**Hand-over after the visit to the regional electricity network operator**

They are tendering for indoor service arms that rack circuit breakers and work switches in substations while staff stay outside. The arm builder bidding with us needs a robot joint actuator module: a powered rotary joint with its motor, position sensing and drive electronics in one body. Six joints an arm, plus spares, makes 500 modules a year.

- Torque: 60 N m continuous, 180 N m peak. One joint must hold 12 kg at 0.5 m.
- Speed 225 degrees a second. Supply 24 to 48 V, nominally 36 V, 300 W.
- Static limits at the output: 4,500 N along the axis, 14,600 N across it.
- Lost motion under 1 arcminute. The output angle must be known after a power cut, without a homing move. Nothing inside may limit rotation.
- At most 100 mm across, 150 mm long and 2.7 kg.
- The next joint's 8 mm cable passes through the centre, before its plugs are fitted.
- Commands by CAN. Power and bus chain from module to module.
- After a drive fault a full load may sink, but no faster than 20 degrees a second.
- Fixed bracket: 10 mm plate with a 74 mm opening round the output, twelve M3 evenly spaced on an 84 mm circle. Moving link: twelve M3 on a 62 mm circle, at 0, 22.5 and 45 degrees, repeated every 90.
- Indoors, 5 to 40 °C, dusty, IP40. 2,000 working hours over ten years.

The tender scores repair: the utility's own workshop must be able to change the drive electronics with hand tools and leave the gearing undisturbed. The bid works only if we can sell at about 1,500 dollars a module.

We have the usual means: presses, grinding, turning and milling centres, welding, sheet metal and assembly in house; outside, foundries, moulders, heat treaters, platers, board assemblers, and suppliers of gears, motors and bearings.

**Design reasoning**

**Torque, speed and a hole through the middle**

Holding 12 kg at 0.5 m takes 12 × 9.81 × 0.5 = 59 N m, so the 60 N m is a real working load. The 8 mm cable on the axis decides the layout. A motor beside the gear would leave the centre free, but even a 40 mm motor beside a 90 mm gear makes 130 mm, and I have 100. So everything sits in line and is hollow.

For the reduction I compare planetary stages with a strain wave gear. Two 9:1 planetary stages give 81:1, but a 9:1 stage needs a sun one eighth of its ring. In an 80 mm ring that is a 10 mm sun, with no room for a cable, and ordinary planetary backlash is several arcminutes. The strain wave gear wins. I take a size 20 hat type in the high-torque grade, bought complete with its crossed roller bearing; cutting flexible gears for 500 modules would not fit the price.

The flexspline, 160 teeth, stands still. The circular spline, 162 teeth, turns with the bearing's inner ring, so the ratio is 162 / 2 = 81. This puts the fixed face on the 90 mm outer ring and the output on a 70 mm nose that passes the bracket's 74 mm opening. The output face stands 13.5 mm ahead of the fixed face, 3.5 beyond the 10 mm bracket.

At 75% gear efficiency the motor owes 60 / (81 × 0.75) = 1 N m. A frameless kit with a 76 mm stator, a 20 mm stack and a 45.2 mm rotor does that at about 15 kPa of shear in the air gap. A 51:1 gear would ask 1.6 N m and 24 kPa of the same motor, which is hot for continuous work. With 0.113 V s/rad, 36 V would give 319 rad/s unloaded, which is 225 degrees a second at the output, but at 60 N m only about 190; 225 would need 42 V. So I order the stator wound for 0.094, which needs 42 × 0.094 / 0.113 = 34.9 V, at a fifth more current. Copper 100 degrees hotter takes another 10.6 × 0.194 × 0.39 = 0.8 V. The drive holds the speed to 225 and its input to 300 W.

The peak is harder. The motor stalls at 3 × 81 × 0.75 = 182 N m, but I expect the gear to bear only about 61 N m on average and 96 at starts and stops. I limit the phase current to 16.8 A: 16.8 × 0.094 × 81 × 0.75 = 96 N m.

The link's twelve M3 screws, class 12.9 at 2 N m, pull about 3,300 N each. Friction then holds 12 × 3,300 × 0.15 × 0.031 = 184 N m, enough for the 96 but not safely for 180. They pass the cover and spline freely and thread only into the steel inner ring.

**Keeping the cam true**

The cam is rigid on the motor shaft and may run only about 0.02 mm out. The shaft runs in a 6805 in front, held both ways against some 100 N of cam thrust, and a floating 6804 behind, preloaded with 45 N by a wave washer.

One long barrel for gear and motor would save a joint. But the front bearing's retainer, 53 mm across, could then never come out past the bonded stator's 46 mm bore. So I split the body into gear housing, motor housing and rear plate, joined by pilots with 0.01 mm mean play, with each bearing seat's axis held to its housing's pilot within a 0.02 mm zone.

All the housings are 6061, turned and milled, then anodised. Die castings would need several tools paid off over 500 sets a year, and every seat would still have to be turned; the price decides for bar and tube. Steel is out on mass: the five housing pieces come to roughly 630 g, and steel would add about 1.2 kg and break 2.7 kg.

To save length, the gear housing carries the shaft seal on a 45 mm nose that reaches 6.4 mm past its flange into the flexspline cup. The shaft is 42CrMo4 with a hardened, ground seal land. The rotor sits on a 7075 carrier held by retaining compound, with key and circlip behind it. A laser-cut stainless ring retains the front bearing.

**Two angles, one board**

A motor encoder alone loses count of its turns in a power cut, so the output needs an absolute encoder too. Reading it at the front would put a lead among the grease and the moving faces. Instead, a steel centre tube with a 10 mm bore is pressed into the output cover and brings the output angle back through the hollow shaft. Two magnetic code rings then face one board with a sensor on each side: one board, one set of posts and one lead, which also helps the price.

The sensors want a gap of 0.4 mm, finer than the stack of parts can promise. Each ring therefore sits on a hub that slides until it meets a 0.4 mm feeler and is then locked by a set screw. The output hub's nose stops 0.35 mm from the motor hub, so at nominal sizes a pulled output meets metal before a ring meets its chip. The margin is only 0.05 mm, and at the end of the tolerances the ring may touch first, so the nose's length has to be worked out again from them.

**Drive, leads and heat**

The round drive board stands behind the encoder board on its own brass posts. Under its power bridge it squeezes a 2 mm silicone pad to 1.6 mm against a land in the aluminium cap. Two power-and-CAN sockets in parallel open through the rear face for chaining. Three phase leads and a thermistor pair pass the rear plate in slit grommets and end in plugs; one eight-way lead joins the boards. A small memory on the encoder board keeps the module's address, its current limit and the zero angles of both encoders. Without it a new drive board would have to be given them over CAN, and with a wrong motor angle the joint can run the wrong way. Until the drive has read the memory, and for good if it finds nothing valid there, it keeps the winding shorted, as after a fault; with the bridge open a load would fall. 12 V, ground, three bus lines and three selects fill the eight ways. No lead crosses the turning joint.

**Building and opening it**

Seal, front bearing, shaft, retainer and rotor go into the gear housing first. The gear unit follows from the front; its cam is screwed on from there, its brim from behind. The stator, already bonded into its housing, is guided over the rotor. Then come the rear bearing, the plate and the motor hub. The cover and tube enter from the front, and the encoder board, output hub, drive board and cap close the rear.

To change the drive board with the bore empty, the workshop unplugs the bus, takes out three cap screws, pulls the three plugs inside and removes four board screws. The gear stays shut. A closed board could not leave the next joint's 8 mm cable until its rear plugs were off, so a 9 mm slot runs from the board's bore to its rim. The cap hangs on the cable, and the board, once drawn back past the tube's end, comes off sideways. Changing the gear means stripping the module from the rear, which I accept.

**Check against the brief**

The changes named below are not in the model yet, and it is not released until they are made and the buyer has answered.

- 60 N m continuous: the motor gives it at 10.6 A, but the gear's average limit of about 61 leaves almost no margin. To be tested.
- 180 N m peak: missed. The motor can stall there; the working limit is 96 N m. A gear of this type for 180 would be about 90 × ∛(180 / 96) = 111 mm across, so the buyer has to be asked to allow a thicker joint or to settle for 96.
- 12 kg at 0.5 m: 59 N m. Met by calculation for the load alone; the 1 N m left does not carry a link as well. If the 12 kg exclude it, a larger gear and a stronger motor are needed; the buyer must say.
- 225 degrees a second: met unloaded at 36 V. At 60 N m the hot winding needs 34.9 + 0.8 = 35.7 V, so 36 V is just enough by calculation, which a run with a hot winding must show. Missed at 60 N m all the same while the supply gives only 300 W. Missed at 24 V, which gives about 180 even unloaded; the buyer must say whether 24 V needs full speed.
- 300 W: 60 N m at 190 degrees a second is 199 W out, about 290 W in with a cold winding. A hot one takes 10.6² × 0.194 × 0.39 = 8.5 W more, so the drive has to slow further to feed the brake's coil. Missed at 60 N m and 225 degrees a second together, which take about 340 W; the drive slows the joint to about 190 instead. The buyer has to say whether the supply may give the 340.
- 4,500 N axial: 16 rollers at 45 degrees take about 400 N each, where the static formula allows some 6,800, and the bracket screws 375 N each of their 3,300 preload. Met by calculation when it acts alone and on the axis; together with the radial load, to be tested.
- 14,600 N radial: the usual static formula gives the bearing about 31 kN. At the output face, 24 mm ahead of the rollers, the load counts as 14,600 × (1 + 2 × 24 / 70.5) = 24,500 N, a margin the supplier has to confirm. But friction at either bolted face holds only 12 × 3,300 × 0.15 = 5,900 N. Above that the link slips in its screw clearance and loads the screws in shear. Missed as a joint without slip. Fitted dowels into both bearing rings must carry the load; their size has to be worked out, and the buyer asked to drill bracket and link to match.
- Lost motion under 1 arcminute: to be tested.
- Angle after a power cut: met within one turn; whole turns are not counted. CAN: wired to both sockets; the commands are still to be tried. 24 to 48 V: met by rating, with 100 V parts in the bridge.
- Endless rotation: met with the bore empty. The next joint's cable twists in the bore, so with it fitted the arm must limit the turns, to under one if the angle is to stay known after a power cut.
- Chaining: the two sockets are there, but at 15 A one feeds fewer than two joints at their rated 8 A. Missed for six joints at full load; the arm needs more feeds.
- Size: 90 mm across of 100 allowed, and 134.4 long of 150. Mass: 2.32 kg of 2.7. Both met without the brake; with it, still open.
- 8 mm cable: 10 mm bore. Met. Both bolt circles, twelve M3 on 84 and on 62 mm: met.
- Sinking after a fault: the drive shorts the winding. 60 / 81 = 0.74 N m; 0.74 × 0.194 / 0.094² = 16 rad/s, or 11.5 degrees a second at the output. Met by calculation while the bridge works, also with a hot winding, at 11.5 × 1.39 = 16 against the 20 allowed. Missed if the fault lies in the bridge or its gate supply, or the supply is gone: then nothing holds the load, as there is no brake. The motor shaft needs one that springs shut without power and holds more than 0.74 N m, also during repair; 15.6 mm of length and 380 g are left for it, and its price has to be found.
- IP40: 0.3 mm gaps round the sockets. To be tested. Finer dust gets in, so the boards need a coating. 40 °C at full load: with a hot winding, 290 + 8.5 - 199 = 99.5 W through about 0.04 m² of skin at 10 W/m²K means some 250 K above the air. Missed unless bracket and link carry most of it off; that path has to be worked out, then tested.
- 2,000 hours: I estimate 2,600 for the cam bearing at full load and speed. To be tested.
- Electronics changed with hand tools: with the bore empty, met for the drive board, which takes its settings from the memory. With the next joint's cable in the bore, the slot lets the board off, but the circuit has to be laid out anew round it. Missed in that case until it is. A new encoder board must still be given the settings over CAN, which takes more than hand tools. The buyer must say whether that board counts; if so, the drive must set it up itself.
- Price: not costed; that has to be done against the 1,500 dollars before release. The bought gear and motor kits, housings without tooling and the shared encoder board serve it.

design.py (build123d, millimetres) builds the pieces and their assembly, and ends with product, the parts list, where each made piece names the folder of its shop programs. Its other words: bodies: what moves as one, the first standing still; joins: how the copies of a body hold; joints: a tree, each at 0 in the pose drawn; flexible: thin and springy; couples: gears, screws, belts and cables; cables: drawn only; order: each copy with the way it comes from, and how far; show: about six seconds of the product at work; stands: false if it is held, hung or bolted down; mounted: what a wall, door or bench holds; part_of: the larger machine; yearly: how many are made in a year; spec: the ratings, loads, sizes and flows of such a product; drives: what moves each axis; tools: tool points with their payload; unit: two parts of one bought reducer or screw; tolerances: datums, sizes and fits that matter, by piece. Part 1 of 2:

FILE: design.py
"""Robot joint module: 90 mm, 60 N m, frameless motor, 81:1 strain wave gear, two encoders, CAN drive."""

import math

from build123d import *


# ---- The stack, from the rear face forward. Every piece has its z along the axis, toward the output.
BODY_D, CAP_D, OUTPUT_D, BORE_D = 90, 78, 70, 10
CAP_L, PLATE_T, MOTOR_HOUSING_L, GEAR_HOUSING_L = 35.4, 5, 39.5, 20.5
BRIM_T, RING_L, STEP, SPLINE_T, COVER_T = 3, 17.5, 1, 7.5, 5
Z_PLATE = CAP_L
Z_MOTOR_HOUSING = Z_PLATE + PLATE_T
Z_GEAR_HOUSING = Z_MOTOR_HOUSING + MOTOR_HOUSING_L
Z_BRIM = Z_GEAR_HOUSING + GEAR_HOUSING_L
Z_RING = Z_BRIM + BRIM_T
Z_MOUNT = Z_RING + RING_L
Z_SPLINE = Z_MOUNT + STEP
Z_COVER = Z_SPLINE + SPLINE_T
Z_FACE = Z_COVER + COVER_T

# ---- Edges and fits, on the diameter
SEAM, EDGE, LEAD = 0.2, 0.3, 0.5
PLAY = 0.04  # slip fits and bonded seats, the middle of H7/g6
# Three pilots centre the shaft in the gear, and together let the cam run 0.02 out. Each is gauged at the lathe, and the screws draw a tight one home.
PILOT_PLAY = 0.01  # the middle of H6/js6
PILOT_BAND = (0, 0.02)  # js6, counted from the pilot as drawn
SEAT_POSITION = 0.02  # the zone for a bearing seat's axis, from its housing's pilot
CAP_PLAY = 0.06  # the middle of H7/f7
PRESS = 0.04  # a ground shaft in a bored H7 seat
BOND = 0.1  # for the stator's epoxy
K5 = J7 = 0.01  # tight seats in and round bearings, and in the cam
K5_BAND = (-0.008, 0.001)  # k5, counted from the seat as drawn

# ---- Screws, the black ones of class 12.9, all set with medium thread locker: thread, pitch, tap drill (CORE), clearance hole, counterbore
M3, M3_PITCH, M3_CLEAR, M3_BORE = 3, 0.5, 3.4, 6
M25, M25_PITCH, M25_CORE, M25_CLEAR, M25_BORE = 2.5, 0.45, 2.05, 2.9, 5
TAP_DEPTH, TAP_DRILL_DEPTH = 7, 8.5  # blind M2.5 in the housings
SHORT_TAP_DEPTH, SHORT_DRILL_DEPTH = 5.8, 6.8  # blind M2.5 in web and shaft
SUNK_HEAD_D = 5.6  # ISO 10642 M2.5
DOWEL_D, DOWEL_L, DOWEL_IN, DOWEL_CORE, DOWEL_SLIP, DOWEL_SLIP_DEPTH = 2, 6, 4, 1.8, 2.1, 2.5
DOWEL_DRILL_DEPTH = DOWEL_IN + 0.8


def spaced(count, first=0.0, group=(0,)):
    """Angles of count evenly spaced groups, anticlockwise as seen from the output."""
    return [first + k * 360 / count + a for k in range(count) for a in group]


# ---- Hole patterns
# Fixed face: 12 x M3 on 84, 20.5 deep. The thread is in the outer ring alone; a screw's tip runs free in the brim
MOUNT_PCD, MOUNT_AT = 84, spaced(12, 9)
# Output face: 12 x M3 on 62, 20 deep. The link's screws, class 12.9 at 2 N m, reach 17 to 20 in and clamp link, cover and spline to the bearing;
# each face then holds 180 N m by friction. They pass cover and spline freely, and the thread is in the inner ring alone
OUTPUT_PCD, OUTPUT_DEPTH, OUTPUT_AT = 62, 20, spaced(4, 0, (0, 22.5, 45))
OUTPUT_TURN = 17.5
COVER_SCREW_AT, COVER_SINK_D, COVER_SINK = spaced(4, 56.25), 5, 3
KEY_HOLE_AT, KEY_HOLE_D = spaced(4, 67.5), 3.3  # a hex key reaches the spline's screws through these
COVER_DOWEL_AT = [78.75]
NOTCH_AT, NOTCH_W, FRONT_NOTCH_L, REAR_NOTCH_L = spaced(4), 6.2, 4, 3
REAR_PCD, REAR_AT = 85, spaced(6)
GEAR_SCREW_PCD, GEAR_SCREW_AT, GEAR_SCREW_SINK = 82, spaced(4, 24, (0, 30)), 5
GEAR_TAP_DEPTH = 4.5  # their threads in the outer ring end well short of its raceway
TIE_PCD, TIE_AT, TIE_SINK = 83, spaced(6, 10), 20  # motor housing to gear housing
DOWEL_AT, BRIM_DOWEL_AT = [46], [226]  # on the ties' circle
RETAINER_PCD, RETAINER_AT = 45, spaced(4, 45)
CAM_PCD, CAM_AT, CAM_SINK = 27, spaced(6), 2.7

# ---- Strain wave gear, size 20 hat type: 160 teeth stand still, 162 turn
FLEX_TEETH, SPLINE_TEETH = 160, 162
RATIO = SPLINE_TEETH / (SPLINE_TEETH - FLEX_TEETH)
BRIM_BORE, DIAPHRAGM_AT, FLEX_BORE, FLEX_WALL, FLEX_L = 68, 2.5, 49.8, 0.4, 25
TOOTH_BAND_D, TOOTH_BAND_L, SPLINE_BORE = 51.6, 7.5, 51.8
SPLINE_PILOT_D, SPLINE_PILOT_L, SPLINE_RECESS_D, SPLINE_RECESS_L, SPLINE_SINK = 56, 4, 54, 3.5, 3.3
RING_BORE, INNER_BORE, RING_TAP_DEPTH = 71, 54, 6
ROLLER_PCD, ROLLER_D, ROLLER_L, ROLLERS, ROLLER_AT = 70.5, 6, 5.5, 32, 7
OUTPUT_SEAL = (OUTPUT_D, 78, 4.5)
CAM_D, WAVE, CAM_L, CAM_BORE = 35.6, 0.32, 7.7, 20  # the long and short radii are CAM_D / 2 plus and minus WAVE
WAVE_BEARING_D, WAVE_BEARING_W, WAVE_RING_T, WAVE_BALL_D, WAVE_BALLS = 49.1, 7.2, 1.3, 4.5, 23
Z_CAM = Z_BRIM + FLEX_L - EDGE - CAM_L
BRIM_ORING, BRIM_GROOVE_W, BRIM_GROOVE_DEPTH = (72, 1.5), 2, 1.15
COVER_ORING, COVER_GROOVE_W, COVER_GROOVE_D = (52, 1), 1.5, 52.4

# ---- Frameless motor, 18 slots and 16 poles
STATOR_D, STATOR_BORE, STACK_L, SLOTS, TOOTH_W, BACK_IRON, SHOE_T, SLOT_MOUTH = 76, 46, 20, 18, 4.2, 3.5, 1.5, 1.8
END_TURN, STAR_RING_T, AIR_GAP = 4, 1.5, 0.4
YOKE_BORE, ROTOR_L, POLES, MAGNET_T, MAGNET_ARC = 34, 21, 16, 2.5, 19
ROTOR_D = STATOR_BORE - 2 * AIR_GAP
STATOR_SEAT_L = 32
Z_STATOR = Z_MOTOR_HOUSING + STATOR_SEAT_L - STACK_L
Z_ROTOR = Z_STATOR - (ROTOR_L - STACK_L) / 2

# ---- Bearings and seals: bore, outside, width
FRONT_BEARING, REAR_BEARING, TUBE_BEARING = (25, 37, 7), (20, 32, 7), (12, 21, 5)  # 6805, 6804, 6801
SHAFT_SEAL, TUBE_SEAL = (30, 40, 5), (14, CAM_BORE, 3)
SEAL_RAMP_D, SEAL_RAMP_L = 27.3, 3.5  # DIN 3760 lead-in for a 30 shaft, 21 degrees; its foot is the front bearing's shoulder
WASHER_GAP, WASHER_DRAWN_H, WASHER_T, WASHER_BORE, WASHER_D = 1.5, 1.8, 0.4, 27.2, 31.6
RING_PROUD = 0.1  # of the front bearing's outer ring over its seat, so that the retainer clamps it

# ---- Housings, inside
CAP_BORE, CAP_FLOOR, CAP_RELIEF_Z = 74, 3.2, 2.2
CAP_POCKET_D, CAP_BOSS_D, CAP_LAND_Y, CAP_POCKET_R, CAP_RELIEF_D = 70, 26, -16, 4.5, 18
PIN_RELIEF_L, PIN_RELIEF_W, HEAD_RELIEF_D, RELIEF_DEPTH = 16, 9, 6, 2
CAP_SPIGOT_L, PLATE_RIM_BORE, PLATE_WEB_T, PLATE_BOSS_D, PLATE_LIP_T, PLATE_LIP_D, KEY_SLOT_W = 3.5, 71, 7, 38, 1.5, 28, 5
PLATE_BOSS_L = PLATE_LIP_T + WASHER_GAP + REAR_BEARING[2]
MOTOR_SPIGOT_D, SPIGOT_L, MOTOR_NECK_D, STATOR_SEAT_D = 74, 2.5, 70, STATOR_D + BOND
GEAR_WEB_AT, GEAR_LIP_D, GEAR_LIP_T, GEAR_PILOT_L, GEAR_NOSE_D = 14, 33, 1, 2, 45
GEAR_LIP_AT = GEAR_WEB_AT + FRONT_BEARING[2] - RING_PROUD
GEAR_NOSE_L = GEAR_LIP_AT + GEAR_LIP_T + SHAFT_SEAL[2]
RETAINER_D, RETAINER_BORE, RETAINER_T = 53, 34.5, 2
COVER_PILOT_L, COVER_LIP_T, COVER_BOSS_D, COVER_POCKET_D = 3.3, 1, 20, 48
Z_REAR_BEARING = Z_PLATE + PLATE_LIP_T + WASHER_GAP
Z_FRONT_BEARING = Z_GEAR_HOUSING + GEAR_WEB_AT - RING_PROUD

# ---- Cap, boards and posts. Cap and drive board share one frame, in which a cap screw stands on +y.
# The cap's screws pass both boards freely and draw its rim onto the rear plate; each board stands on posts of its own.
CAP_SCREW_PCD, CAP_SCREW_AT, CAP_SCREW_L, BOARD_TURN = 48, spaced(3, 90), 40, -53
SOCKET_R, SOCKET_AT, WINDOW_L, WINDOW_W, WINDOW_R = 23.5, (117, 157), 15, 6, 1
BOARD_T, BOARD_HOLE, BOARD_PASS, DRIVE_D, DRIVE_BORE, ENCODER_D, ENCODER_BORE, ENCODER_FLAT = 1.6, 2.7, 3.4, 72, 15, 55, 18.5, 23
CABLE_SLOT_W, CABLE_SLOT_AT = 9, 35  # lets the drive board off the 8 mm cable in the bore
SHORT_POST, LONG_POST, POST_AF, POST_STUD, POST_THREAD = 7, 24, 4.5, 6, 5.5
BRIDGE_POST_AT = CAP_SCREW_AT[1:]
DRIVE_POST_PCD, DRIVE_POST_AT = 64, [65, sum(SOCKET_AT) / 2, *BRIDGE_POST_AT]  # one backs the bus sockets, two the bridge
ENCODER_SHIFT = -20  # the encoder board's frame in the cap's
ENCODER_TURN = BOARD_TURN + ENCODER_SHIFT
ENCODER_POST_PCD, ENCODER_POST_AT, ENCODER_PASS_AT = 48, spaced(3, 90), [a - ENCODER_SHIFT for a in CAP_SCREW_AT]
Z_DRIVE = Z_PLATE - LONG_POST - BOARD_T
Z_ENCODER = Z_PLATE - SHORT_POST - BOARD_T
PAD_L, PAD_W, PAD_T, PAD_GAP, PAD_R, PAD_Y = 38, 8, 2, 1.6, 2, -22  # under the bridge
CAP_LAND = Z_DRIVE - PAD_GAP
PLUG_R, PHASE_AT, THERMISTOR_AT = 30.5, 270, 180
PHASE_ANGLE, THERMISTOR_ANGLE = PHASE_AT + BOARD_TURN, THERMISTOR_AT + BOARD_TURN
# Hole, radius, angle. Each hole passes its plug, and lies to one side of its socket, which leaves the leads slack
PHASE_WAY, THERMISTOR_WAY = (13, 27.5, PHASE_ANGLE - 38), (7, PLUG_R, THERMISTOR_ANGLE - 22)
GROMMET_BORE, GROMMET_RIM, GROMMET_LIP, GROMMET_SLIT = 5, 1, 1.5, 0.2
# Amass XT30 (2+2): power pins 5 apart, CAN pins 2 apart; x is radial. Its body is sized to the cap's windows
XT_L, XT_W, XT_WALL, XT_DEPTH, XT_TAIL = 14.4, 5.4, 0.6, 6.5, 2.6
XT_POWER, XT_POWER_D, XT_POWER_HOLE = ((0, -4.4), (0, 0.6)), 2, 2.1
XT_CAN, XT_CAN_D, XT_CAN_HOLE = ((-1, 5), (1, 5)), 0.7, 0.9
# Amass MR30 for the phases, and JST SH at 1 mm pitch for the sensors
MR_L, MR_W, MR_H, MR_PITCH, MR_PIN_D, MR_HOLE, MR_PLUG_IN, MR_PLUG_OUT = 11.6, 5.2, 8, 3.5, 1.5, 1.7, 5, 4
SH_W, SH_H, SH_PLUG_IN, SH_PLUG_OUT, ENCODER_WAYS = 2.9, 4.25, 3, 2, 8
ENCODER_SOCKET_R, ENCODER_SOCKET_AT = 19.5, 55  # on the encoder board

# ---- Code rings, shaft, carrier and tube
CODE_RING, SENSOR_R, SENSOR_H, SENSOR_GAP = (20, 34.5, 1.5), 13.5, 0.95, 0.4  # bore, outside, width; the chips lie over its two tracks
# Each hub slides on its seat until its ring meets a plastic feeler of SENSOR_GAP on the chip, and is locked there by a set screw on a flat.
HUB_D, HUB_COLLAR_L, SET_SCREW_L, FLAT_DEPTH, FLAT_L = 26, 5, 4, 0.3, 3
HUB_TRIM = 0.25  # room for that setting between the motor hub's lip and the shaft's end
HUB_L, SET_SCREW_AT = CODE_RING[2] + HUB_COLLAR_L, CODE_RING[2] + HUB_COLLAR_L / 2
Z_MOTOR_RING = Z_ENCODER + BOARD_T + SENSOR_H + SENSOR_GAP  # the faces that the chips read
Z_OUTPUT_RING = Z_ENCODER - SENSOR_H - SENSOR_GAP
# The output hub's nose passes the board. If the cover is pulled or a hub comes loose, it meets the motor hub before a ring meets its chip.
NOSE_D, NOSE_GAP = 17, 0.35
NOSE_L = Z_MOTOR_RING - Z_OUTPUT_RING - NOSE_GAP
Z_SHAFT = Z_MOTOR_RING + CODE_RING[2] + HUB_TRIM
SHAFT_BORE, SHAFT_END_D, CARRIER_BORE, SHAFT_FLANGE_D, SHAFT_FLANGE_T, SHAFT_PILOT_L = 15, 18, 23, 33, 9, 3
CARRIER_L, CARRIER_FLANGE_D, CARRIER_FLANGE_T = 25, 38, 3
Z_CARRIER = Z_ROTOR + ROTOR_L + CARRIER_FLANGE_T - CARRIER_L
CLIP_T, CLIP_GROOVE_W, CLIP_EYE_D = 1.2, 1.3, 2
CARRIER_CLIP, BEARING_CLIP = (CARRIER_BORE, 22, 2.9, 4.3), (FRONT_BEARING[0], 23.9, 3, 4.4)  # DIN 471: shaft, groove, back, lug
KEY_W, KEY_L, KEY_SEAT, KEYWAY = 4, 16, 2.5, 1.8  # DIN 6885 A 4 x 4
KEY_Z = Z_CARRIER + CARRIER_L / 2 - Z_SHAFT
SHAFT_FACE = Z_CAM - Z_SHAFT
SHAFT_L = SHAFT_FACE + SHAFT_PILOT_L
SHAFT_GROOVES = [(*CARRIER_CLIP[:2], Z_CARRIER - Z_SHAFT), (*BEARING_CLIP[:2], Z_FRONT_BEARING - Z_SHAFT)]  # shaft, groove, front wall
SHAFT_FLAT_Z = Z_MOTOR_RING + SET_SCREW_AT - Z_SHAFT
TUBE_D, TUBE_SHANK_D, TUBE_HUB_D, Z_TUBE = TUBE_SEAL[0], 13.6, 13, 3
TUBE_L = Z_FACE - COVER_LIP_T - Z_TUBE
TUBE_FLAT_Z = Z_OUTPUT_RING - SET_SCREW_AT - Z_TUBE


def chamfered(corners):
    """The points (diameter, z) of a closed turned section whose corners are (diameter, z) or (diameter, z, chamfer)."""
    points = []
    for k, (d, z, *chamfer) in enumerate(corners):
        if not chamfer:
            points.append((d, z))
            continue
        for d_to, z_to, *_ in (corners[k - 1], corners[(k + 1) % len(corners)]):
            share = chamfer[0] / math.hypot((d_to - d) / 2, z_to - z)
            points.append((d + (d_to - d) * share, z + (z_to - z) * share))
    return points


def half_section(corners):
    with BuildSketch(Plane.XZ) as sketch:
        with BuildLine():
            Polyline(*[(d / 2, z) for d, z in chamfered(corners)], close=True)
        make_face()
    return sketch.sketch


def band(bore, outside, z0, z1):
    return half_section([(bore, z0), (outside, z0), (outside, z1), (bore, z1)])


def polar(r, angle):
    return r * math.cos(math.radians(angle)), r * math.sin(math.radians(angle))


def on_front(pcd, angles, z):
    """Places on a circle, on a face that looks toward the output."""
    return Locations(*[Rot(0, 0, a) * Pos(pcd / 2, 0, z) for a in angles])


def on_rear(pcd, angles, z):
    """Places on a circle, on a face that looks toward the cap."""
    return Locations(*[Rot(0, 0, a) * Pos(pcd / 2, 0, z) * Rot(180, 0, 0) for a in angles])


def notches(pcd, angles, z):
    """Round-ended recesses for screw heads, open to the rim."""
    with BuildSketch(Plane.XY.offset(z)) as sketch:
        with Locations(*[Rot(0, 0, a) * Pos(pcd / 2 + NOTCH_W / 2, 0) for a in angles]):
            SlotCenterToCenter(NOTCH_W, NOTCH_W)
    return sketch.sketch


def flat(d, z):
    """A seat for a set screw, across a shaft of diameter d."""
    with BuildSketch(Plane.YZ.offset(d / 2 - FLAT_DEPTH)) as sketch:
        with Locations((0, z)):
            Rectangle(d, FLAT_L)
    return sketch.sketch


UP = (Align.CENTER, Align.CENTER, Align.MIN)
DOWN = (Align.CENTER, Align.CENTER, Align.MAX)

# ======== Made pieces. Each section runs along the outside from rear to front, and back through the bore.

CAP_SEAT_Z = CAP_LAND - TUBE_BEARING[2]
CAP_OUTSIDE = [(CAP_D, 0, LEAD), (CAP_D, CAP_L, SEAM)]
CAP_INSIDE = [(CAP_BORE, CAP_L, EDGE), (CAP_BORE, CAP_LAND), (TUBE_BEARING[1] - J7, CAP_LAND, LEAD), (TUBE_BEARING[1] - J7, CAP_SEAT_Z),
              (CAP_RELIEF_D, CAP_SEAT_Z), (CAP_RELIEF_D, CAP_RELIEF_Z), (BORE_D, CAP_RELIEF_Z, EDGE), (BORE_D, 0, EDGE)]


def cap_pocket():
    """The room round the bearing boss; the land that cools the bridge is left standing."""
    with BuildSketch(Plane.XY.offset(CAP_FLOOR)) as sketch:
        Circle(CAP_POCKET_D / 2)
        Circle(CAP_BOSS_D / 2, mode=Mode.SUBTRACT)
        Rectangle(CAP_BOSS_D, CAP_D, align=(Align.CENTER, Align.MAX), mode=Mode.SUBTRACT)
        with Locations((0, CAP_LAND_Y)):
            Rectangle(CAP_D, CAP_D, align=(Align.CENTER, Align.MAX), mode=Mode.SUBTRACT)
        fillet(sketch.vertices().group_by(Axis.Y)[0], CAP_POCKET_R)
    return sketch.sketch


def make_rear_cap():
    with BuildPart() as cap:
        revolve(half_section(CAP_OUTSIDE + CAP_INSIDE), Axis.Z)
        extrude(cap_pocket(), CAP_LAND - CAP_FLOOR, mode=Mode.SUBTRACT)
        with BuildSketch(Plane.XY.offset(CAP_LAND)):  # room for the phase socket's pins and two board screws' heads
            with Locations((0, -PLUG_R)):
                SlotOverall(PIN_RELIEF_L, PIN_RELIEF_W)
            with on_front(DRIVE_POST_PCD, BRIDGE_POST_AT, 0):
                Circle(HEAD_RELIEF_D / 2)
        extrude(amount=-RELIEF_DEPTH, mode=Mode.SUBTRACT)
        with BuildSketch():  # connector windows
            with on_front(2 * SOCKET_R, SOCKET_AT, 0):
                RectangleRounded(WINDOW_W, WINDOW_L, WINDOW_R)
        extrude(amount=CAP_FLOOR, mode=Mode.SUBTRACT)
        with on_rear(CAP_SCREW_PCD, CAP_SCREW_AT, 0):
            CounterSinkHole(M25_CLEAR / 2, SUNK_HEAD_D / 2, CAP_FLOOR, 90)
    return cap.part


PLATE_OUTSIDE = [(CAP_BORE - CAP_PLAY, -CAP_SPIGOT_L, LEAD), (CAP_BORE - CAP_PLAY, 0), (BODY_D, 0, EDGE), (BODY_D, PLATE_T, SEAM), (STATOR_SEAT_D - PILOT_PLAY, PLATE_T),
                 (STATOR_SEAT_D - PILOT_PLAY, PLATE_WEB_T, LEAD), (PLATE_BOSS_D, PLATE_WEB_T), (PLATE_BOSS_D, PLATE_BOSS_L, EDGE)]
PLATE_INSIDE = [(REAR_BEARING[1], PLATE_BOSS_L, LEAD), (REAR_BEARING[1], PLATE_LIP_T), (PLATE_LIP_D, PLATE_LIP_T), (PLATE_LIP_D, 0, EDGE),
                (PLATE_RIM_BORE, 0), (PLATE_RIM_BORE, -CAP_SPIGOT_L, SEAM)]
PLATE_CAP_AT, PLATE_DRIVE_AT = ([a + BOARD_TURN for a in angles] for angles in (CAP_SCREW_AT, DRIVE_POST_AT))
PLATE_ENCODER_AT = [a + ENCODER_TURN for a in ENCODER_POST_AT]
PLATE_THREADS = {"cap screws": (CAP_SCREW_PCD, PLATE_CAP_AT), "drive board posts": (DRIVE_POST_PCD, PLATE_DRIVE_AT),
                 "encoder board posts": (ENCODER_POST_PCD, PLATE_ENCODER_AT)}


def make_rear_plate():
    with BuildPart() as plate:
        revolve(half_section(PLATE_OUTSIDE + PLATE_INSIDE), Axis.Z)
        extrude(notches(REAR_PCD, REAR_AT, 0), REAR_NOTCH_L, mode=Mode.SUBTRACT)
        with on_front(REAR_PCD, REAR_AT, PLATE_T):
            Hole(M25_CLEAR / 2, PLATE_T)
        for pcd, angles in PLATE_THREADS.values():  # M2.5
            with on_front(pcd, angles, PLATE_WEB_T):
                Hole(M25 / 2, PLATE_WEB_T)
        for d, r, angle in (PHASE_WAY, THERMISTOR_WAY):  # for the motor's leads
            with on_front(2 * r, [angle], PLATE_WEB_T):
                Hole(d / 2, PLATE_WEB_T)
        with BuildSketch():  # a key reaches the motor encoder's set screw through this slot
            Rectangle(BODY_D / 2, KEY_SLOT_W, align=(Align.MIN, Align.CENTER))
        extrude(amount=-CAP_SPIGOT_L, mode=Mode.SUBTRACT)
        with on_front(TIE_PCD, DOWEL_AT, PLATE_T):
            Hole(DOWEL_SLIP / 2, DOWEL_SLIP_DEPTH)
    return plate.part


MOTOR_HOUSING_OUTSIDE = [(BODY_D, 0, SEAM), (BODY_D, MOTOR_HOUSING_L, SEAM), (MOTOR_SPIGOT_D - PILOT_PLAY, MOTOR_HOUSING_L),
                         (MOTOR_SPIGOT_D - PILOT_PLAY, MOTOR_HOUSING_L + SPIGOT_L, LEAD)]
MOTOR_HOUSING_INSIDE = [(MOTOR_NECK_D, MOTOR_HOUSING_L + SPIGOT_L, EDGE), (MOTOR_NECK_D, STATOR_SEAT_L, EDGE),
                        (STATOR_SEAT_D, STATOR_SEAT_L), (STATOR_SEAT_D, 0, EDGE)]


def make_motor_housing():
    with BuildPart() as housing:
        revolve(half_section(MOTOR_HOUSING_OUTSIDE + MOTOR_HOUSING_INSIDE), Axis.Z)
        with on_rear(TIE_PCD, TIE_AT, 0):
            CounterBoreHole(M25_CLEAR / 2, M25_BORE / 2, TIE_SINK, MOTOR_HOUSING_L)
        with on_rear(REAR_PCD, REAR_AT, 0):  # M2.5 for the rear plate
            CounterBoreHole(M25_CORE / 2, M25 / 2, TAP_DEPTH, TAP_DRILL_DEPTH)
        with on_rear(TIE_PCD, DOWEL_AT, 0):
            CounterBoreHole(DOWEL_CORE / 2, DOWEL_D / 2, DOWEL_IN, DOWEL_DRILL_DEPTH)
        with on_front(TIE_PCD, DOWEL_AT, MOTOR_HOUSING_L):
            Hole(DOWEL_SLIP / 2, DOWEL_SLIP_DEPTH)
    return housing.part


GEAR_HOUSING_OUTSIDE = [(BODY_D, 0, SEAM), (BODY_D, GEAR_HOUSING_L, SEAM), (BRIM_BORE - PILOT_PLAY, GEAR_HOUSING_L),
                        (BRIM_BORE - PILOT_PLAY, GEAR_HOUSING_L + GEAR_PILOT_L, EDGE), (GEAR_NOSE_D, GEAR_HOUSING_L + GEAR_PILOT_L), (GEAR_NOSE_D, GEAR_NOSE_L, LEAD)]
GEAR_HOUSING_INSIDE = [(SHAFT_SEAL[1], GEAR_NOSE_L, LEAD), (SHAFT_SEAL[1], GEAR_LIP_AT + GEAR_LIP_T), (GEAR_LIP_D, GEAR_LIP_AT + GEAR_LIP_T),
                       (GEAR_LIP_D, GEAR_LIP_AT), (FRONT_BEARING[1], GEAR_LIP_AT), (FRONT_BEARING[1], GEAR_WEB_AT, LEAD),
                       (MOTOR_SPIGOT_D, GEAR_WEB_AT), (MOTOR_SPIGOT_D, 0, EDGE)]


def make_gear_housing():
    with BuildPart() as housing:
        revolve(half_section(GEAR_HOUSING_OUTSIDE + GEAR_HOUSING_INSIDE), Axis.Z)
        extrude(notches(MOUNT_PCD, NOTCH_AT, GEAR_HOUSING_L), -FRONT_NOTCH_L, mode=Mode.SUBTRACT)
        with on_rear(GEAR_SCREW_PCD, GEAR_SCREW_AT, 0):
            CounterBoreHole(M3_CLEAR / 2, M3_BORE / 2, GEAR_SCREW_SINK, GEAR_HOUSING_L)
        with on_rear(TIE_PCD, TIE_AT, 0):  # M2.5 for the motor housing
            CounterBoreHole(M25_CORE / 2, M25 / 2, TAP_DEPTH, TAP_DRILL_DEPTH)
        with on_rear(RETAINER_PCD, RETAINER_AT, GEAR_WEB_AT):  # M2.5 for the bearing retainer
            CounterBoreHole(M25_CORE / 2, M25 / 2, SHORT_TAP_DEPTH, SHORT_DRILL_DEPTH)
        for face in (on_rear(TIE_PCD, DOWEL_AT, 0), on_front(TIE_PCD, BRIM_DOWEL_AT, GEAR_HOUSING_L)):
            with face:
                CounterBoreHole(DOWEL_CORE / 2, DOWEL_D / 2, DOWEL_IN, DOWEL_DRILL_DEPTH)
    return housing.part


COVER_OUTSIDE = [(SPLINE_RECESS_D - PLAY, -COVER_PILOT_L, EDGE), (SPLINE_RECESS_D - PLAY, 0), (OUTPUT_D, 0, SEAM), (OUTPUT_D, COVER_T, EDGE)]
COVER_INSIDE = [(BORE_D, COVER_T, SEAM), (BORE_D, COVER_T - COVER_LIP_T), (TUBE_D, COVER_T - COVER_LIP_T), (TUBE_D, -COVER_PILOT_L, LEAD)]
COVER_GROOVE_Z = -(COVER_PILOT_L - LEAD) / 2


def make_output_cover():
    with BuildPart() as cover:
        revolve(half_section(COVER_OUTSIDE + COVER_INSIDE), Axis.Z)
        revolve(band(COVER_GROOVE_D, SPLINE_RECESS_D, COVER_GROOVE_Z - COVER_GROOVE_W / 2, COVER_GROOVE_Z + COVER_GROOVE_W / 2), Axis.Z, mode=Mode.SUBTRACT)
        revolve(band(COVER_BOSS_D, COVER_POCKET_D, -COVER_PILOT_L, 0), Axis.Z, mode=Mode.SUBTRACT)  # room for grease
        with on_front(OUTPUT_PCD, OUTPUT_AT, COVER_T):
            Hole(M3_CLEAR / 2, COVER_T)
        with on_front(OUTPUT_PCD, COVER_SCREW_AT, COVER_T):
            CounterBoreHole(M25_CLEAR / 2, COVER_SINK_D / 2, COVER_SINK, COVER_T)
        with on_front(OUTPUT_PCD, KEY_HOLE_AT, COVER_T):
            Hole(KEY_HOLE_D / 2, COVER_T)
        with on_rear(OUTPUT_PCD, COVER_DOWEL_AT, 0):
            Hole(DOWEL_SLIP / 2, DOWEL_SLIP_DEPTH)
    return cover.part


SHAFT_STEPS = [Z_REAR_BEARING - Z_SHAFT, Z_REAR_BEARING + REAR_BEARING[2] - Z_SHAFT, Z_CARRIER + CARRIER_L - Z_SHAFT,
               Z_FRONT_BEARING + FRONT_BEARING[2] - Z_SHAFT, SHAFT_FACE - SHAFT_FLANGE_T]
SHAFT_SEATS = [SHAFT_END_D - PLAY / 2, REAR_BEARING[0] + K5, CARRIER_BORE - PLAY, FRONT_BEARING[0] + K5, SHAFT_SEAL[0]]
SHAFT_PILOT_D, SHOULDER_R = CAM_BORE + K5, 0.5


def shaft_outside(stock=0.0):
    """Seats for encoder hub, rear bearing, carrier and front bearing, the seal's ramp and land, then the cam's flange and pilot."""
    corners, land_d = [], SHAFT_SEATS[-1] + stock
    for d, start, end in zip(SHAFT_SEATS[:-1], [0] + SHAFT_STEPS, SHAFT_STEPS):
        corners += [(d + stock, start, EDGE + stock / 2), (d + stock, end)]
    ramp_l = SEAL_RAMP_L * (land_d - SEAL_RAMP_D) / (SHAFT_SEATS[-1] - SEAL_RAMP_D)
    corners += [(SEAL_RAMP_D, SHAFT_STEPS[-2]), (land_d, SHAFT_STEPS[-2] + ramp_l), (land_d, SHAFT_STEPS[-1])]
    return corners + [(SHAFT_FLANGE_D, SHAFT_STEPS[-1], EDGE), (SHAFT_FLANGE_D, SHAFT_FACE, EDGE),
                      (SHAFT_PILOT_D + stock, SHAFT_FACE), (SHAFT_PILOT_D + stock, SHAFT_L, LEAD + stock / 2)]


SHAFT_INSIDE = [(SHAFT_BORE, SHAFT_L, EDGE), (SHAFT_BORE, 0, EDGE)]


def make_motor_shaft():
    with BuildPart() as shaft:
        revolve(half_section(shaft_outside() + SHAFT_INSIDE), Axis.Z)
        shoulder = shaft.edges().filter_by(GeomType.CIRCLE).filter_by_position(Axis.Z, SHAFT_STEPS[-1] - SEAM, SHAFT_STEPS[-1] + SEAM)
        fillet(shoulder.sort_by(SortBy.RADIUS)[0], SHOULDER_R)  # beside the hardened seal land
        for d, groove_d, z in SHAFT_GROOVES:
            revolve(band(groove_d, d + 1, z - CLIP_GROOVE_W, z), Axis.Z, mode=Mode.SUBTRACT)
        extrude(flat(SHAFT_END_D, SHAFT_FLAT_Z), 1, mode=Mode.SUBTRACT)
        with BuildSketch(Plane.YZ.offset(CARRIER_BORE / 2 - KEY_SEAT)):
            with Locations((0, KEY_Z)):
                SlotOverall(KEY_L, KEY_W, rotation=90)
        extrude(amount=KEY_W, mode=Mode.SUBTRACT)
        with on_front(CAM_PCD, CAM_AT, SHAFT_FACE):  # M2.5 for the cam
            CounterBoreHole(M25_CORE / 2, M25 / 2, SHORT_TAP_DEPTH, SHORT_DRILL_DEPTH)
    return shaft.part


CARRIER_OUTSIDE = [(YOKE_BORE - PLAY, 0, LEAD), (YOKE_BORE - PLAY, CARRIER_L - CARRIER_FLANGE_T),
                   (CARRIER_FLANGE_D, CARRIER_L - CARRIER_FLANGE_T, SEAM), (CARRIER_FLANGE_D, CARRIER_L, EDGE)]
CARRIER_INSIDE = [(CARRIER_BORE, CARRIER_L, EDGE), (CARRIER_BORE, 0, EDGE)]


def make_rotor_carrier():
    with BuildPart() as carrier:
        revolve(half_section(CARRIER_OUTSIDE + CARRIER_INSIDE), Axis.Z)
        with BuildSketch():
            Rectangle(CARRIER_BORE / 2 + KEYWAY, KEY_W + PLAY, align=(Align.MIN, Align.CENTER))
        extrude(amount=CARRIER_L, mode=Mode.SUBTRACT)
    return carrier.part


def make_bearing_retainer():
    with BuildPart() as retainer:
        with BuildSketch():
            Circle(RETAINER_D / 2)
            Circle(RETAINER_BORE / 2, mode=Mode.SUBTRACT)
            with on_front(RETAINER_PCD, RETAINER_AT, 0):
                Circle(M25_CLEAR / 2, mode=Mode.SUBTRACT)
        extrude(amount=RETAINER_T)
    return retainer.part


TUBE_RAMP, TUBE_BEARING_ROOM = 1, 0.3
TUBE_STEPS = [CAP_LAND + TUBE_BEARING_ROOM - Z_TUBE, Z_SHAFT - Z_TUBE, Z_CAM - Z_TUBE]
TUBE_INSIDE = [(BORE_D, TUBE_L, SEAM), (BORE_D, 0, SEAM)]


def tube_outside(stock=0.0):
    """Seats for bearing and hub, the shank, and one land for seal and cover; ramps lead the seal's lip over each step, and the first keeps the bearing in the cap."""
    seats = [TUBE_BEARING[0] - PLAY / 2 + stock, TUBE_HUB_D - PLAY / 2 + stock, TUBE_SHANK_D, TUBE_D + PRESS + stock]
    ramps = [corner for d, up, z in zip(seats, seats[1:], TUBE_STEPS) for corner in ((d, z), (up, z + TUBE_RAMP))]
    return [(seats[0], 0, EDGE + stock / 2), *ramps, (seats[-1], TUBE_L, LEAD + stock / 2)]


def make_centre_tube():
    with BuildPart() as tube:
        revolve(half_section(tube_outside() + TUBE_INSIDE), Axis.Z)
        extrude(flat(TUBE_HUB_D, TUBE_FLAT_Z), 1, mode=Mode.SUBTRACT)
    return tube.part


# Each hub has the code ring's pilot, then the collar. Until they are set, the motor hub's lip stops on the shaft's end, and the output hub's nose on that lip.
HUB_PILOT_D = CODE_RING[0] - PLAY
HUB_PILOT = [(HUB_PILOT_D, 0, SEAM), (HUB_PILOT_D, CODE_RING[2]), (HUB_D, CODE_RING[2], SEAM)]
MOTOR_HUB = [*HUB_PILOT, (HUB_D, HUB_L, EDGE), (SHAFT_END_D, HUB_L, EDGE), (SHAFT_END_D, CODE_RING[2]), (SHAFT_BORE, CODE_RING[2]), (SHAFT_BORE, 0, SEAM)]
OUTPUT_HUB = [(NOSE_D, -NOSE_L, SEAM), (NOSE_D, 0), *HUB_PILOT, (HUB_D, HUB_L, EDGE), (TUBE_HUB_D, HUB_L, EDGE), (TUBE_HUB_D, -NOSE_L, EDGE)]


def encoder_hub(section):
    with BuildPart() as hub:
        revolve(half_section(section), Axis.Z)
        with BuildSketch(Plane.YZ):  # M2.5 for the set screw
            with Locations((0, SET_SCREW_AT)):
                Circle(M25 / 2)
        extrude(amount=HUB_D, mode=Mode.SUBTRACT)
    return hub.part


def make_motor_encoder_hub():
    return encoder_hub(MOTOR_HUB)


def make_output_encoder_hub():
    return encoder_hub(OUTPUT_HUB)


def make_drive_board():
    with BuildPart() as board:
        with BuildSketch():
            Circle(DRIVE_D / 2)
            Circle(DRIVE_BORE / 2, mode=Mode.SUBTRACT)
            with on_front(0, [CABLE_SLOT_AT], 0):
                Rectangle(DRIVE_D, CABLE_SLOT_W, align=(Align.MIN, Align.CENTER), mode=Mode.SUBTRACT)
            with on_front(DRIVE_POST_PCD, DRIVE_POST_AT, 0):
                Circle(BOARD_HOLE / 2, mode=Mode.SUBTRACT)
            with on_front(CAP_SCREW_PCD, CAP_SCREW_AT, 0):
                Circle(BOARD_PASS / 2, mode=Mode.SUBTRACT)
            for pins, d in ((XT_POWER, XT_POWER_HOLE), (XT_CAN, XT_CAN_HOLE)):
                with on_front(2 * SOCKET_R, SOCKET_AT, 0), Locations(*pins):
                    Circle(d / 2, mode=Mode.SUBTRACT)
            with Locations((0, -PLUG_R)), GridLocations(MR_PITCH, 0, 3, 1):
                Circle(MR_HOLE / 2, mode=Mode.SUBTRACT)
        extrude(amount=BOARD_T)
    return board.part


def make_encoder_board():
    with BuildPart() as board:
        with BuildSketch():
            Circle(ENCODER_D / 2)
            Circle(ENCODER_BORE / 2, mode=Mode.SUBTRACT)
            with Locations((0, -ENCODER_FLAT)):  # the phase leads pass this flat
                Rectangle(ENCODER_D, ENCODER_D, align=(Align.CENTER, Align.MAX), mode=Mode.SUBTRACT)
            with on_front(ENCODER_POST_PCD, ENCODER_POST_AT, 0):
                Circle(BOARD_HOLE / 2, mode=Mode.SUBTRACT)
            with on_front(CAP_SCREW_PCD, ENCODER_PASS_AT, 0):
                Circle(BOARD_PASS / 2, mode=Mode.SUBTRACT)
        extrude(amount=BOARD_T)
    return board.part


def make_thermal_pad():
    with BuildPart() as pad:
        with BuildSketch():
            RectangleRounded(PAD_L, PAD_W, PAD_R)
        extrude(amount=PAD_T)
    return pad.part


# ======== The bought gear unit. Its teeth are drawn as plain bands, and the flexspline as round

def make_flexspline():
    outside, skin = FLEX_BORE + 2 * FLEX_WALL, DIAPHRAGM_AT + FLEX_WALL
    groove_d = sum(BRIM_ORING)
    with BuildPart() as flexspline:
        revolve(half_section([(BODY_D, 0, SEAM), (BODY_D, BRIM_T, SEAM), (BRIM_BORE, BRIM_T), (BRIM_BORE, skin), (outside, skin, 1),
                              (outside, FLEX_L - TOOTH_BAND_L - 1), (TOOTH_BAND_D, FLEX_L - TOOTH_BAND_L), (TOOTH_BAND_D, FLEX_L, SEAM),
                              (FLEX_BORE, FLEX_L), (FLEX_BORE, DIAPHRAGM_AT, 1.2), (BRIM_BORE, DIAPHRAGM_AT), (BRIM_BORE, 0, SEAM)]), Axis.Z)
        revolve(band(groove_d - BRIM_GROOVE_W, groove_d + BRIM_GROOVE_W, 0, BRIM_GROOVE_DEPTH), Axis.Z, mode=Mode.SUBTRACT)
        for pcd, angles, d in ((MOUNT_PCD, MOUNT_AT + NOTCH_AT, M3_CLEAR), (GEAR_SCREW_PCD, GEAR_SCREW_AT, M3_CLEAR), (TIE_PCD, BRIM_DOWEL_AT, DOWEL_SLIP)):
            with on_rear(pcd, angles, 0):
                Hole(d / 2, BRIM_T)
    return flexspline.part


def raceway(z):
    """The square, standing on a corner, in which the crossed rollers run."""
    half = (ROLLER_D + PLAY) / math.sqrt(2)
    return half_section([(ROLLER_PCD, z - half), (ROLLER_PCD + 2 * half, z), (ROLLER_PCD, z + half), (ROLLER_PCD - 2 * half, z)])


def make_outer_ring():
    _, seal_d, seal_w = OUTPUT_SEAL
    with BuildPart() as ring:
        revolve(half_section([(BODY_D, 0, SEAM), (BODY_D, RING_L, EDGE), (seal_d, RING_L, SEAM), (seal_d, RING_L - seal_w),
                              (RING_BORE, RING_L - seal_w), (RING_BORE, 0)]), Axis.Z)
        revolve(raceway(ROLLER_AT), Axis.Z, mode=Mode.SUBTRACT)
        with on_front(MOUNT_PCD, MOUNT_AT, RING_L):
            Hole(M3 / 2, RING_L)
        for pcd, angles, depth in ((MOUNT_PCD, NOTCH_AT, RING_TAP_DEPTH), (GEAR_SCREW_PCD, GEAR_SCREW_AT, GEAR_TAP_DEPTH)):
            with on_rear(pcd, angles, 0):
                Hole(M3 / 2, depth)
    return ring.part


INNER_TAP_DEPTH = OUTPUT_DEPTH - COVER_T - SPLINE_T


def make_inner_ring():
    with BuildPart() as ring:
        revolve(half_section([(OUTPUT_D, 0, EDGE), (OUTPUT_D, RING_L, SEAM), (SPLINE_PILOT_D, RING_L, EDGE), (SPLINE_PILOT_D, RING_L - SPLINE_PILOT_L - EDGE),
                              (INNER_BORE, RING_L - SPLINE_PILOT_L - EDGE), (INNER_BORE, 0, 1)]), Axis.Z)
        revolve(raceway(ROLLER_AT - STEP), Axis.Z, mode=Mode.SUBTRACT)
        with on_front(OUTPUT_PCD, OUTPUT_AT + KEY_HOLE_AT, RING_L):
            Hole(M3 / 2, INNER_TAP_DEPTH)
    return ring.part


def make_crossed_rollers():
    with BuildPart() as rollers:
        Torus(ROLLER_PCD / 2, ROLLER_D / 5)  # the spacers between the rollers
        with Locations(*[Rot(0, 0, a) * Pos(ROLLER_PCD / 2, 0, 0) * Rot(0, 45 if k % 2 else -45, 0) for k, a in enumerate(spaced(ROLLERS))]):
            Cylinder(ROLLER_D / 2, ROLLER_L)
    return rollers.part


def make_circular_spline():
    with BuildPart() as spline:
        revolve(half_section([(SPLINE_PILOT_D, -SPLINE_PILOT_L, EDGE), (SPLINE_PILOT_D, 0), (OUTPUT_D, 0, SEAM), (OUTPUT_D, SPLINE_T, EDGE),
                              (SPLINE_RECESS_D, SPLINE_T, LEAD), (SPLINE_RECESS_D, SPLINE_T - SPLINE_RECESS_L),
                              (SPLINE_BORE, SPLINE_T - SPLINE_RECESS_L), (SPLINE_BORE, -SPLINE_PILOT_L, EDGE)]), Axis.Z)
        for angles, d in ((OUTPUT_AT, M3_CLEAR), (COVER_SCREW_AT, M25)):
            with on_front(OUTPUT_PCD, angles, SPLINE_T):
                Hole(d / 2, SPLINE_T)
        with on_front(OUTPUT_PCD, KEY_HOLE_AT, SPLINE_T):
            CounterBoreHole(M3_CLEAR / 2, M3_BORE / 2, SPLINE_SINK, SPLINE_T)
        with on_front(OUTPUT_PCD, COVER_DOWEL_AT, SPLINE_T):
            Hole(DOWEL_D / 2, DOWEL_IN)
    return spline.part


def make_wave_cam():
    with BuildPart() as cam:
        with BuildSketch():
            Ellipse(CAM_D / 2 + WAVE, CAM_D / 2 - WAVE)
        extrude(amount=CAM_L)
        seal_at = CAM_L - TUBE_SEAL[2]
        revolve(half_section([(0, 0), (CAM_BORE + 2 * EDGE, 0), (CAM_BORE, EDGE), (CAM_BORE, SHAFT_PILOT_L + LEAD), (CAM_BORE - 2, SHAFT_PILOT_L + LEAD),
                              (CAM_BORE - 2, seal_at), (CAM_BORE, seal_at), (CAM_BORE, CAM_L - EDGE), (CAM_BORE + 2 * EDGE, CAM_L), (0, CAM_L)]),
                Axis.Z, mode=Mode.SUBTRACT)
        with on_front(CAM_PCD, CAM_AT, CAM_L):
            CounterBoreHole(M25_CLEAR / 2, M25_BORE / 2, CAM_SINK, CAM_L)
    return cam.part


def make_wave_bearing():  # two thin rings, bent oval by the cam, and their balls
    pitch_r = (CAM_D + WAVE_BEARING_D) / 4
    with BuildPart() as bearing:
        with BuildSketch():
            for r, mode in ((WAVE_BEARING_D / 2, Mode.ADD), (WAVE_BEARING_D / 2 - WAVE_RING_T, Mode.SUBTRACT),
                            (CAM_D / 2 + WAVE_RING_T, Mode.ADD), (CAM_D / 2, Mode.SUBTRACT)):
                Ellipse(r + WAVE, r - WAVE, mode=mode)
        extrude(amount=WAVE_BEARING_W)
        with Locations(*[(polar(pitch_r + WAVE, a)[0], polar(pitch_r - WAVE, a)[1], WAVE_BEARING_W / 2) for a in spaced(WAVE_BALLS, 4)]):
            Sphere(WAVE_BALL_D / 2, rotation=(0, 0, 45))
    return bearing.part


# ======== The bought motor kit

SLOT_D = STATOR_D - 2 * BACK_IRON


def make_stator_core():
    with BuildPart() as core:
        revolve(half_section([(STATOR_D, 0, EDGE), (STATOR_D, STACK_L, LEAD), (SLOT_D, STACK_L), (SLOT_D, 0)]), Axis.Z)
        with BuildSketch():
            Circle(STATOR_BORE / 2 + SHOE_T)
            with on_front(STATOR_BORE, spaced(SLOTS, 180 / SLOTS), 0):
                Rectangle(4 * SHOE_T, SLOT_MOUTH, mode=Mode.SUBTRACT)
            with on_front((STATOR_BORE + SLOT_D + 1) / 2, spaced(SLOTS), 0):
                Rectangle((SLOT_D + 1 - STATOR_BORE) / 2, TOOTH_W)
            Circle(STATOR_BORE / 2, mode=Mode.SUBTRACT)
        extrude(amount=STACK_L)
    return core.part


def make_stator_winding():
    inner, outer = STATOR_BORE / 2 + SHOE_T + EDGE, SLOT_D / 2 - 0.8
    with BuildPart() as coil:
        for r in (inner, outer):
            with BuildSketch(Plane.YZ.offset(r)):
                with Locations((0, STACK_L / 2)):
                    RectangleRounded(2 * r * math.tan(math.pi / SLOTS) - LEAD, STACK_L + 2 * END_TURN, 3)
        loft()
        with Locations((0, 0, STACK_L / 2)):
            Box(STATOR_D, TOOTH_W, STACK_L, mode=Mode.SUBTRACT)
    with BuildPart() as winding:
        with PolarLocations(0, SLOTS):
            add(coil.part)
        revolve(band(2 * inner + 2, 2 * outer - 1, -END_TURN - STAR_RING_T, -END_TURN + LEAD), Axis.Z)  # joins the coils; the leads leave here
    return winding.part


def make_rotor_yoke():
    with BuildPart() as yoke:
        revolve(half_section([(ROTOR_D - 2 * MAGNET_T, 0), (ROTOR_D - 2 * MAGNET_T, ROTOR_L), (YOKE_BORE, ROTOR_L, LEAD), (YOKE_BORE, 0, LEAD)]), Axis.Z)
    return yoke.part


def make_rotor_magnet():
    with BuildPart() as magnet:
        revolve(band(ROTOR_D - 2 * MAGNET_T, ROTOR_D, 0, ROTOR_L), Axis.Z, MAGNET_ARC)
    return magnet.part


def make_code_ring():
    bore, outside, width = CODE_RING
    with BuildPart() as ring:
        revolve(half_section([(outside, 0, SEAM), (outside, width, SEAM), (bore, width, EDGE), (bore, 0)]), Axis.Z)
    return ring.part


# ======== Standard parts

def ball_row(size):
    """Diameters of the inner ring's shoulder, the pitch circle and the balls."""
    bore, outside, _ = size
    return bore + 0.32 * (outside - bore), (bore + outside) / 2, 0.28 * (outside - bore)


def make_bearing_inner(size):
    bore, _, width = size
    shoulder, pitch, ball = ball_row(size)
    with BuildPart() as ring:
        revolve(half_section([(shoulder, 0), (shoulder, width), (bore, width, EDGE), (bore, 0, EDGE)]), Axis.Z)
        with Locations((0, 0, width / 2)):
            Torus(pitch / 2, (ball + PLAY) / 2, mode=Mode.SUBTRACT)
    return ring.part


def make_bearing_outer(size):  # with its sunk shields; the row of balls is drawn as a ring
    bore, outside, width = size
    shoulder, pitch, ball = ball_row(size)
    land = outside - 0.26 * (outside - bore)
    with BuildPart() as ring:
        revolve(half_section([(outside, 0, EDGE), (outside, width, EDGE), (land, width), (land, width - EDGE), (shoulder + 0.2, width - EDGE),
                              (shoulder + 0.2, EDGE), (land, EDGE), (land, 0)]), Axis.Z)
        with Locations((0, 0, width / 2)):
            Torus(pitch / 2, ball / 2)
    return ring.part


def make_lip_seal(size):
    """Radial shaft seal, open toward +z; its lip is drawn 0.15 into the shaft."""
    bore, outside, width = size
    with BuildPart() as seal:
        revolve(half_section([(bore + 1.2, 0), (outside, 0, EDGE), (outside, width), (outside - 1.8, width), (outside - 1.8, 1), (bore + 2.8, 1),
                              (bore + 2.2, width - EDGE), (bore + 0.8, width - EDGE), (bore - 0.3, width - 1)]), Axis.Z)
    return seal.part


def make_output_seal():
    bore, outside, width = OUTPUT_SEAL
    with BuildPart() as seal:
        revolve(half_section([(outside - 2, 0), (outside, 0, EDGE), (outside, width, SEAM), (bore + 4, width, EDGE), (bore + 3.2, width - 1.2),
                              (bore + 1.2, width - 1.2), (bore + 0.2, width - LEAD), (bore + 0.2, 2), (bore - 0.3, 1), (bore + 0.8, EDGE),
                              (bore + 2.4, EDGE), (bore + 2.8, 2), (outside - 2, 2)]), Axis.Z)
    return seal.part


def make_o_ring(size):
    with BuildPart() as ring:
        Torus(sum(size) / 2, size[1] / 2)
    return ring.part


def make_wave_washer():  # three waves, 2.5 high when free; drawn only 0.3 higher than its gap
    with BuildPart() as washer:
        for a in range(5, 360, 10):
            rise = (WASHER_DRAWN_H - WASHER_T) / 2 * math.cos(math.radians(3 * a))
            with BuildSketch(Plane.XZ.rotated((0, 0, a))):
                with Locations(((WASHER_D + WASHER_BORE) / 4, rise)):
                    Rectangle((WASHER_D - WASHER_BORE) / 2, WASHER_T)
        loft(ruled=True)
    return washer.part


def make_circlip(size):  # DIN 471
    _, groove_d, back, lug = size
    with BuildPart() as clip:
        with BuildSketch():
            with Locations((-back / 4, 0)):
                Circle(groove_d / 2 + 0.75 * back)
            with on_front(groove_d + lug - 2 * SEAM, (-14, 14), 0):
                Circle(lug / 2 + SEAM / 2)
                Circle(CLIP_EYE_D / 2, mode=Mode.SUBTRACT)
            Circle(groove_d / 2, mode=Mode.SUBTRACT)
            Rectangle(groove_d, CLIP_EYE_D, align=(Align.MIN, Align.CENTER), mode=Mode.SUBTRACT)
        extrude(amount=CLIP_T)
    return clip.part


def make_key():
    with BuildPart() as key:
        with BuildSketch(Plane.YZ):
            SlotOverall(KEY_L, KEY_W, rotation=90)
        extrude(amount=KEY_W)
    return key.part


def make_dowel():
    with BuildPart() as dowel:
        revolve(half_section([(0, 0), (DOWEL_D, 0, SEAM), (DOWEL_D, DOWEL_L, SEAM), (0, DOWEL_L)]), Axis.Z)
    return dowel.part

def socket_screw(d, length, head, top, key, key_depth):
    with BuildPart() as screw:
        revolve(half_section([(0, -length), (d, -length, 0.12 * d), *head, (0, top)]), Axis.Z)
        with BuildSketch(Plane.XY.offset(top)):
            RegularPolygon(key / 2, 6, major_radius=False)
        extrude(amount=-key_depth, mode=Mode.SUBTRACT)
    return screw.part


def make_cap_screw(d, length):  # ISO 4762
    head_d, key = {M3: (5.5, 2.5), M25: (4.5, 2)}[d]
    return socket_screw(d, length, [(d, 0), (head_d, 0), (head_d, d, 0.1 * d)], d, key, 0.55 * d)


def make_button_screw(length):  # ISO 7380 M2.5
    return socket_screw(M25, length, [(M25, 0), (4.7, 0), (4.7, 0.25), (4.2, 0.7), (3.2, 1.15), (2, 1.4)], 1.4, 1.5, 0.85)


def make_sunk_screw(length):  # ISO 10642 M2.5
    return socket_screw(M25, length, [(M25, (M25 - SUNK_HEAD_D) / 2), (SUNK_HEAD_D, 0)], 0, 1.5, 1.1)


def make_set_screw():  # ISO 4026 M2.5
    return socket_screw(M25, SET_SCREW_L, [(M25, 0)], 0, 1.3, 1.55)


def make_post(length):
    """Hexagon standoff M2.5, thread at the rear, stud in front."""
    with BuildPart() as post:
        with BuildSketch():
            RegularPolygon(POST_AF / 2, 6, major_radius=False)
        extrude(amount=length)
        revolve(half_section([(0, length), (M25, length), (M25, length + POST_STUD, EDGE), (0, length + POST_STUD)]), Axis.Z)
        Cylinder(M25 / 2, POST_THREAD, align=UP, mode=Mode.SUBTRACT)
    return post.part


def make_grommet(hole):
    """Slit along one side, so that it opens round leads that have their plug."""
    rim_d, top = hole + 2 * GROMMET_RIM, PLATE_WEB_T + GROMMET_LIP
    with BuildPart() as grommet:
        revolve(half_section([(rim_d, -GROMMET_LIP, LEAD), (rim_d, 0), (hole, 0), (hole, PLATE_WEB_T), (rim_d, PLATE_WEB_T),
                              (rim_d, top, LEAD), (GROMMET_BORE, top, EDGE), (GROMMET_BORE, -GROMMET_LIP, EDGE)]), Axis.Z)
        with BuildSketch(Plane.XY.offset(top)):
            Rectangle(rim_d, GROMMET_SLIT, align=(Align.MAX, Align.CENTER))
        extrude(amount=-top - GROMMET_LIP, mode=Mode.SUBTRACT)
    return grommet.part


def make_bus_socket():
    """XT30 (2+2) for power and CAN. It hangs under the board; its mouth lies in the rear face."""
    with BuildPart() as socket:
        with BuildSketch():
            RectangleRounded(XT_W, XT_L, WINDOW_R)
        extrude(amount=-Z_DRIVE)
        with BuildSketch(Plane.XY.offset(-Z_DRIVE)) as mouth:
            Rectangle(XT_W - 2 * XT_WALL, XT_L - 2 * XT_WALL)
            chamfer(mouth.vertices().group_by(Axis.Y)[0], 1)  # the key
        extrude(amount=XT_DEPTH, mode=Mode.SUBTRACT)
        for pins, d in ((XT_POWER, XT_POWER_D), (XT_CAN, XT_CAN_D)):
            with Locations(*[(x, y, XT_TAIL) for x, y in pins]):
                Cylinder(d / 2, XT_TAIL + Z_DRIVE - 1, align=DOWN)
    return socket.part


def plug_nose(length, width, z, grip=0.0):
    """The section that a plug and its socket share: two cut corners key it."""
    with BuildSketch(Plane.XY.offset(z)) as sketch:
        Rectangle(width - 1 + grip, length - 1 + grip)
        chamfer(sketch.vertices().group_by(Axis.X)[0], width / 8)
    return sketch.sketch


def make_socket(length, width, height, depth, tails=0):  # the housing without its contacts
    with BuildPart() as socket:
        Box(width, length, height, align=UP)
        extrude(plug_nose(length, width, height), -depth, mode=Mode.SUBTRACT)
        if tails:
            with GridLocations(0, MR_PITCH, 1, tails):
                Cylinder(MR_PIN_D / 2, XT_TAIL, align=DOWN)
    return socket.part


def make_plug(length, width, depth, height):
    with BuildPart() as plug:
        Box(width, length, height, align=UP)
        extrude(plug_nose(length, width, 0, PRESS), -depth)
    return plug.part


# ======== Assembly. The module lies on its side, the output toward -y.

LYING = Pos(0, 0, BODY_D / 2) * Rot(90, 0, 0)
FLIP = Rot(180, 0, 0)


def at(z, angle=0.0, r=0.0):
    """The place at station z, r from the axis, turned by angle."""
    return LYING * Rot(0, 0, angle) * Pos(r, 0, z)


def point(z, angle=0.0, r=0.0, across=0.0):
    return [round(v, 3) for v in (at(z, angle, r) * Pos(0, across, 0)).position]


def outward(angle):
    x, z = polar(1, angle)
    return [round(x, 4), 0, round(z, 4)]


def onward(angle):
    return outward(angle + 90)


def names(piece, count, first=1):
    return [f"{piece}-{k}" for k in range(first, first + count)]


Z_BOARD_TOP = Z_DRIVE + BOARD_T
MOTOR_RING, OUTPUT_RING = at(Z_MOTOR_RING), at(Z_OUTPUT_RING, OUTPUT_TURN) * FLIP
HUBS = [(MOTOR_RING, SHAFT_END_D), (OUTPUT_RING, TUBE_HUB_D)]
Z_ENCODER_SOCKET, ENCODER_SOCKET_ANGLE = Z_ENCODER - SH_W / 2, ENCODER_TURN + ENCODER_SOCKET_AT
ENCODER_SOCKET = at(Z_ENCODER_SOCKET, ENCODER_SOCKET_ANGLE, ENCODER_SOCKET_R) * Rot(0, 90, 0)
POSTS = [(Z_ENCODER, ENCODER_POST_PCD, PLATE_ENCODER_AT), (Z_DRIVE, DRIVE_POST_PCD, PLATE_DRIVE_AT)]

if __name__ == "__main__":
    brim_screw, gear_screw, spline_screw = make_cap_screw(M3, 8), make_cap_screw(M3, 22), make_cap_screw(M3, 10)
    tie_screw, cam_screw, plate_screw, retainer_screw, board_screw = (make_cap_screw(M25, length) for length in (25, 10, 8, 6, 6))
    cover_screw, cap_screw, set_screw, dowel = make_button_screw(8), make_sunk_screw(CAP_SCREW_L), make_set_screw(), make_dowel()
    short_post, long_post, magnet, code_ring, bus_socket = make_post(SHORT_POST), make_post(LONG_POST), make_rotor_magnet(), make_code_ring(), make_bus_socket()
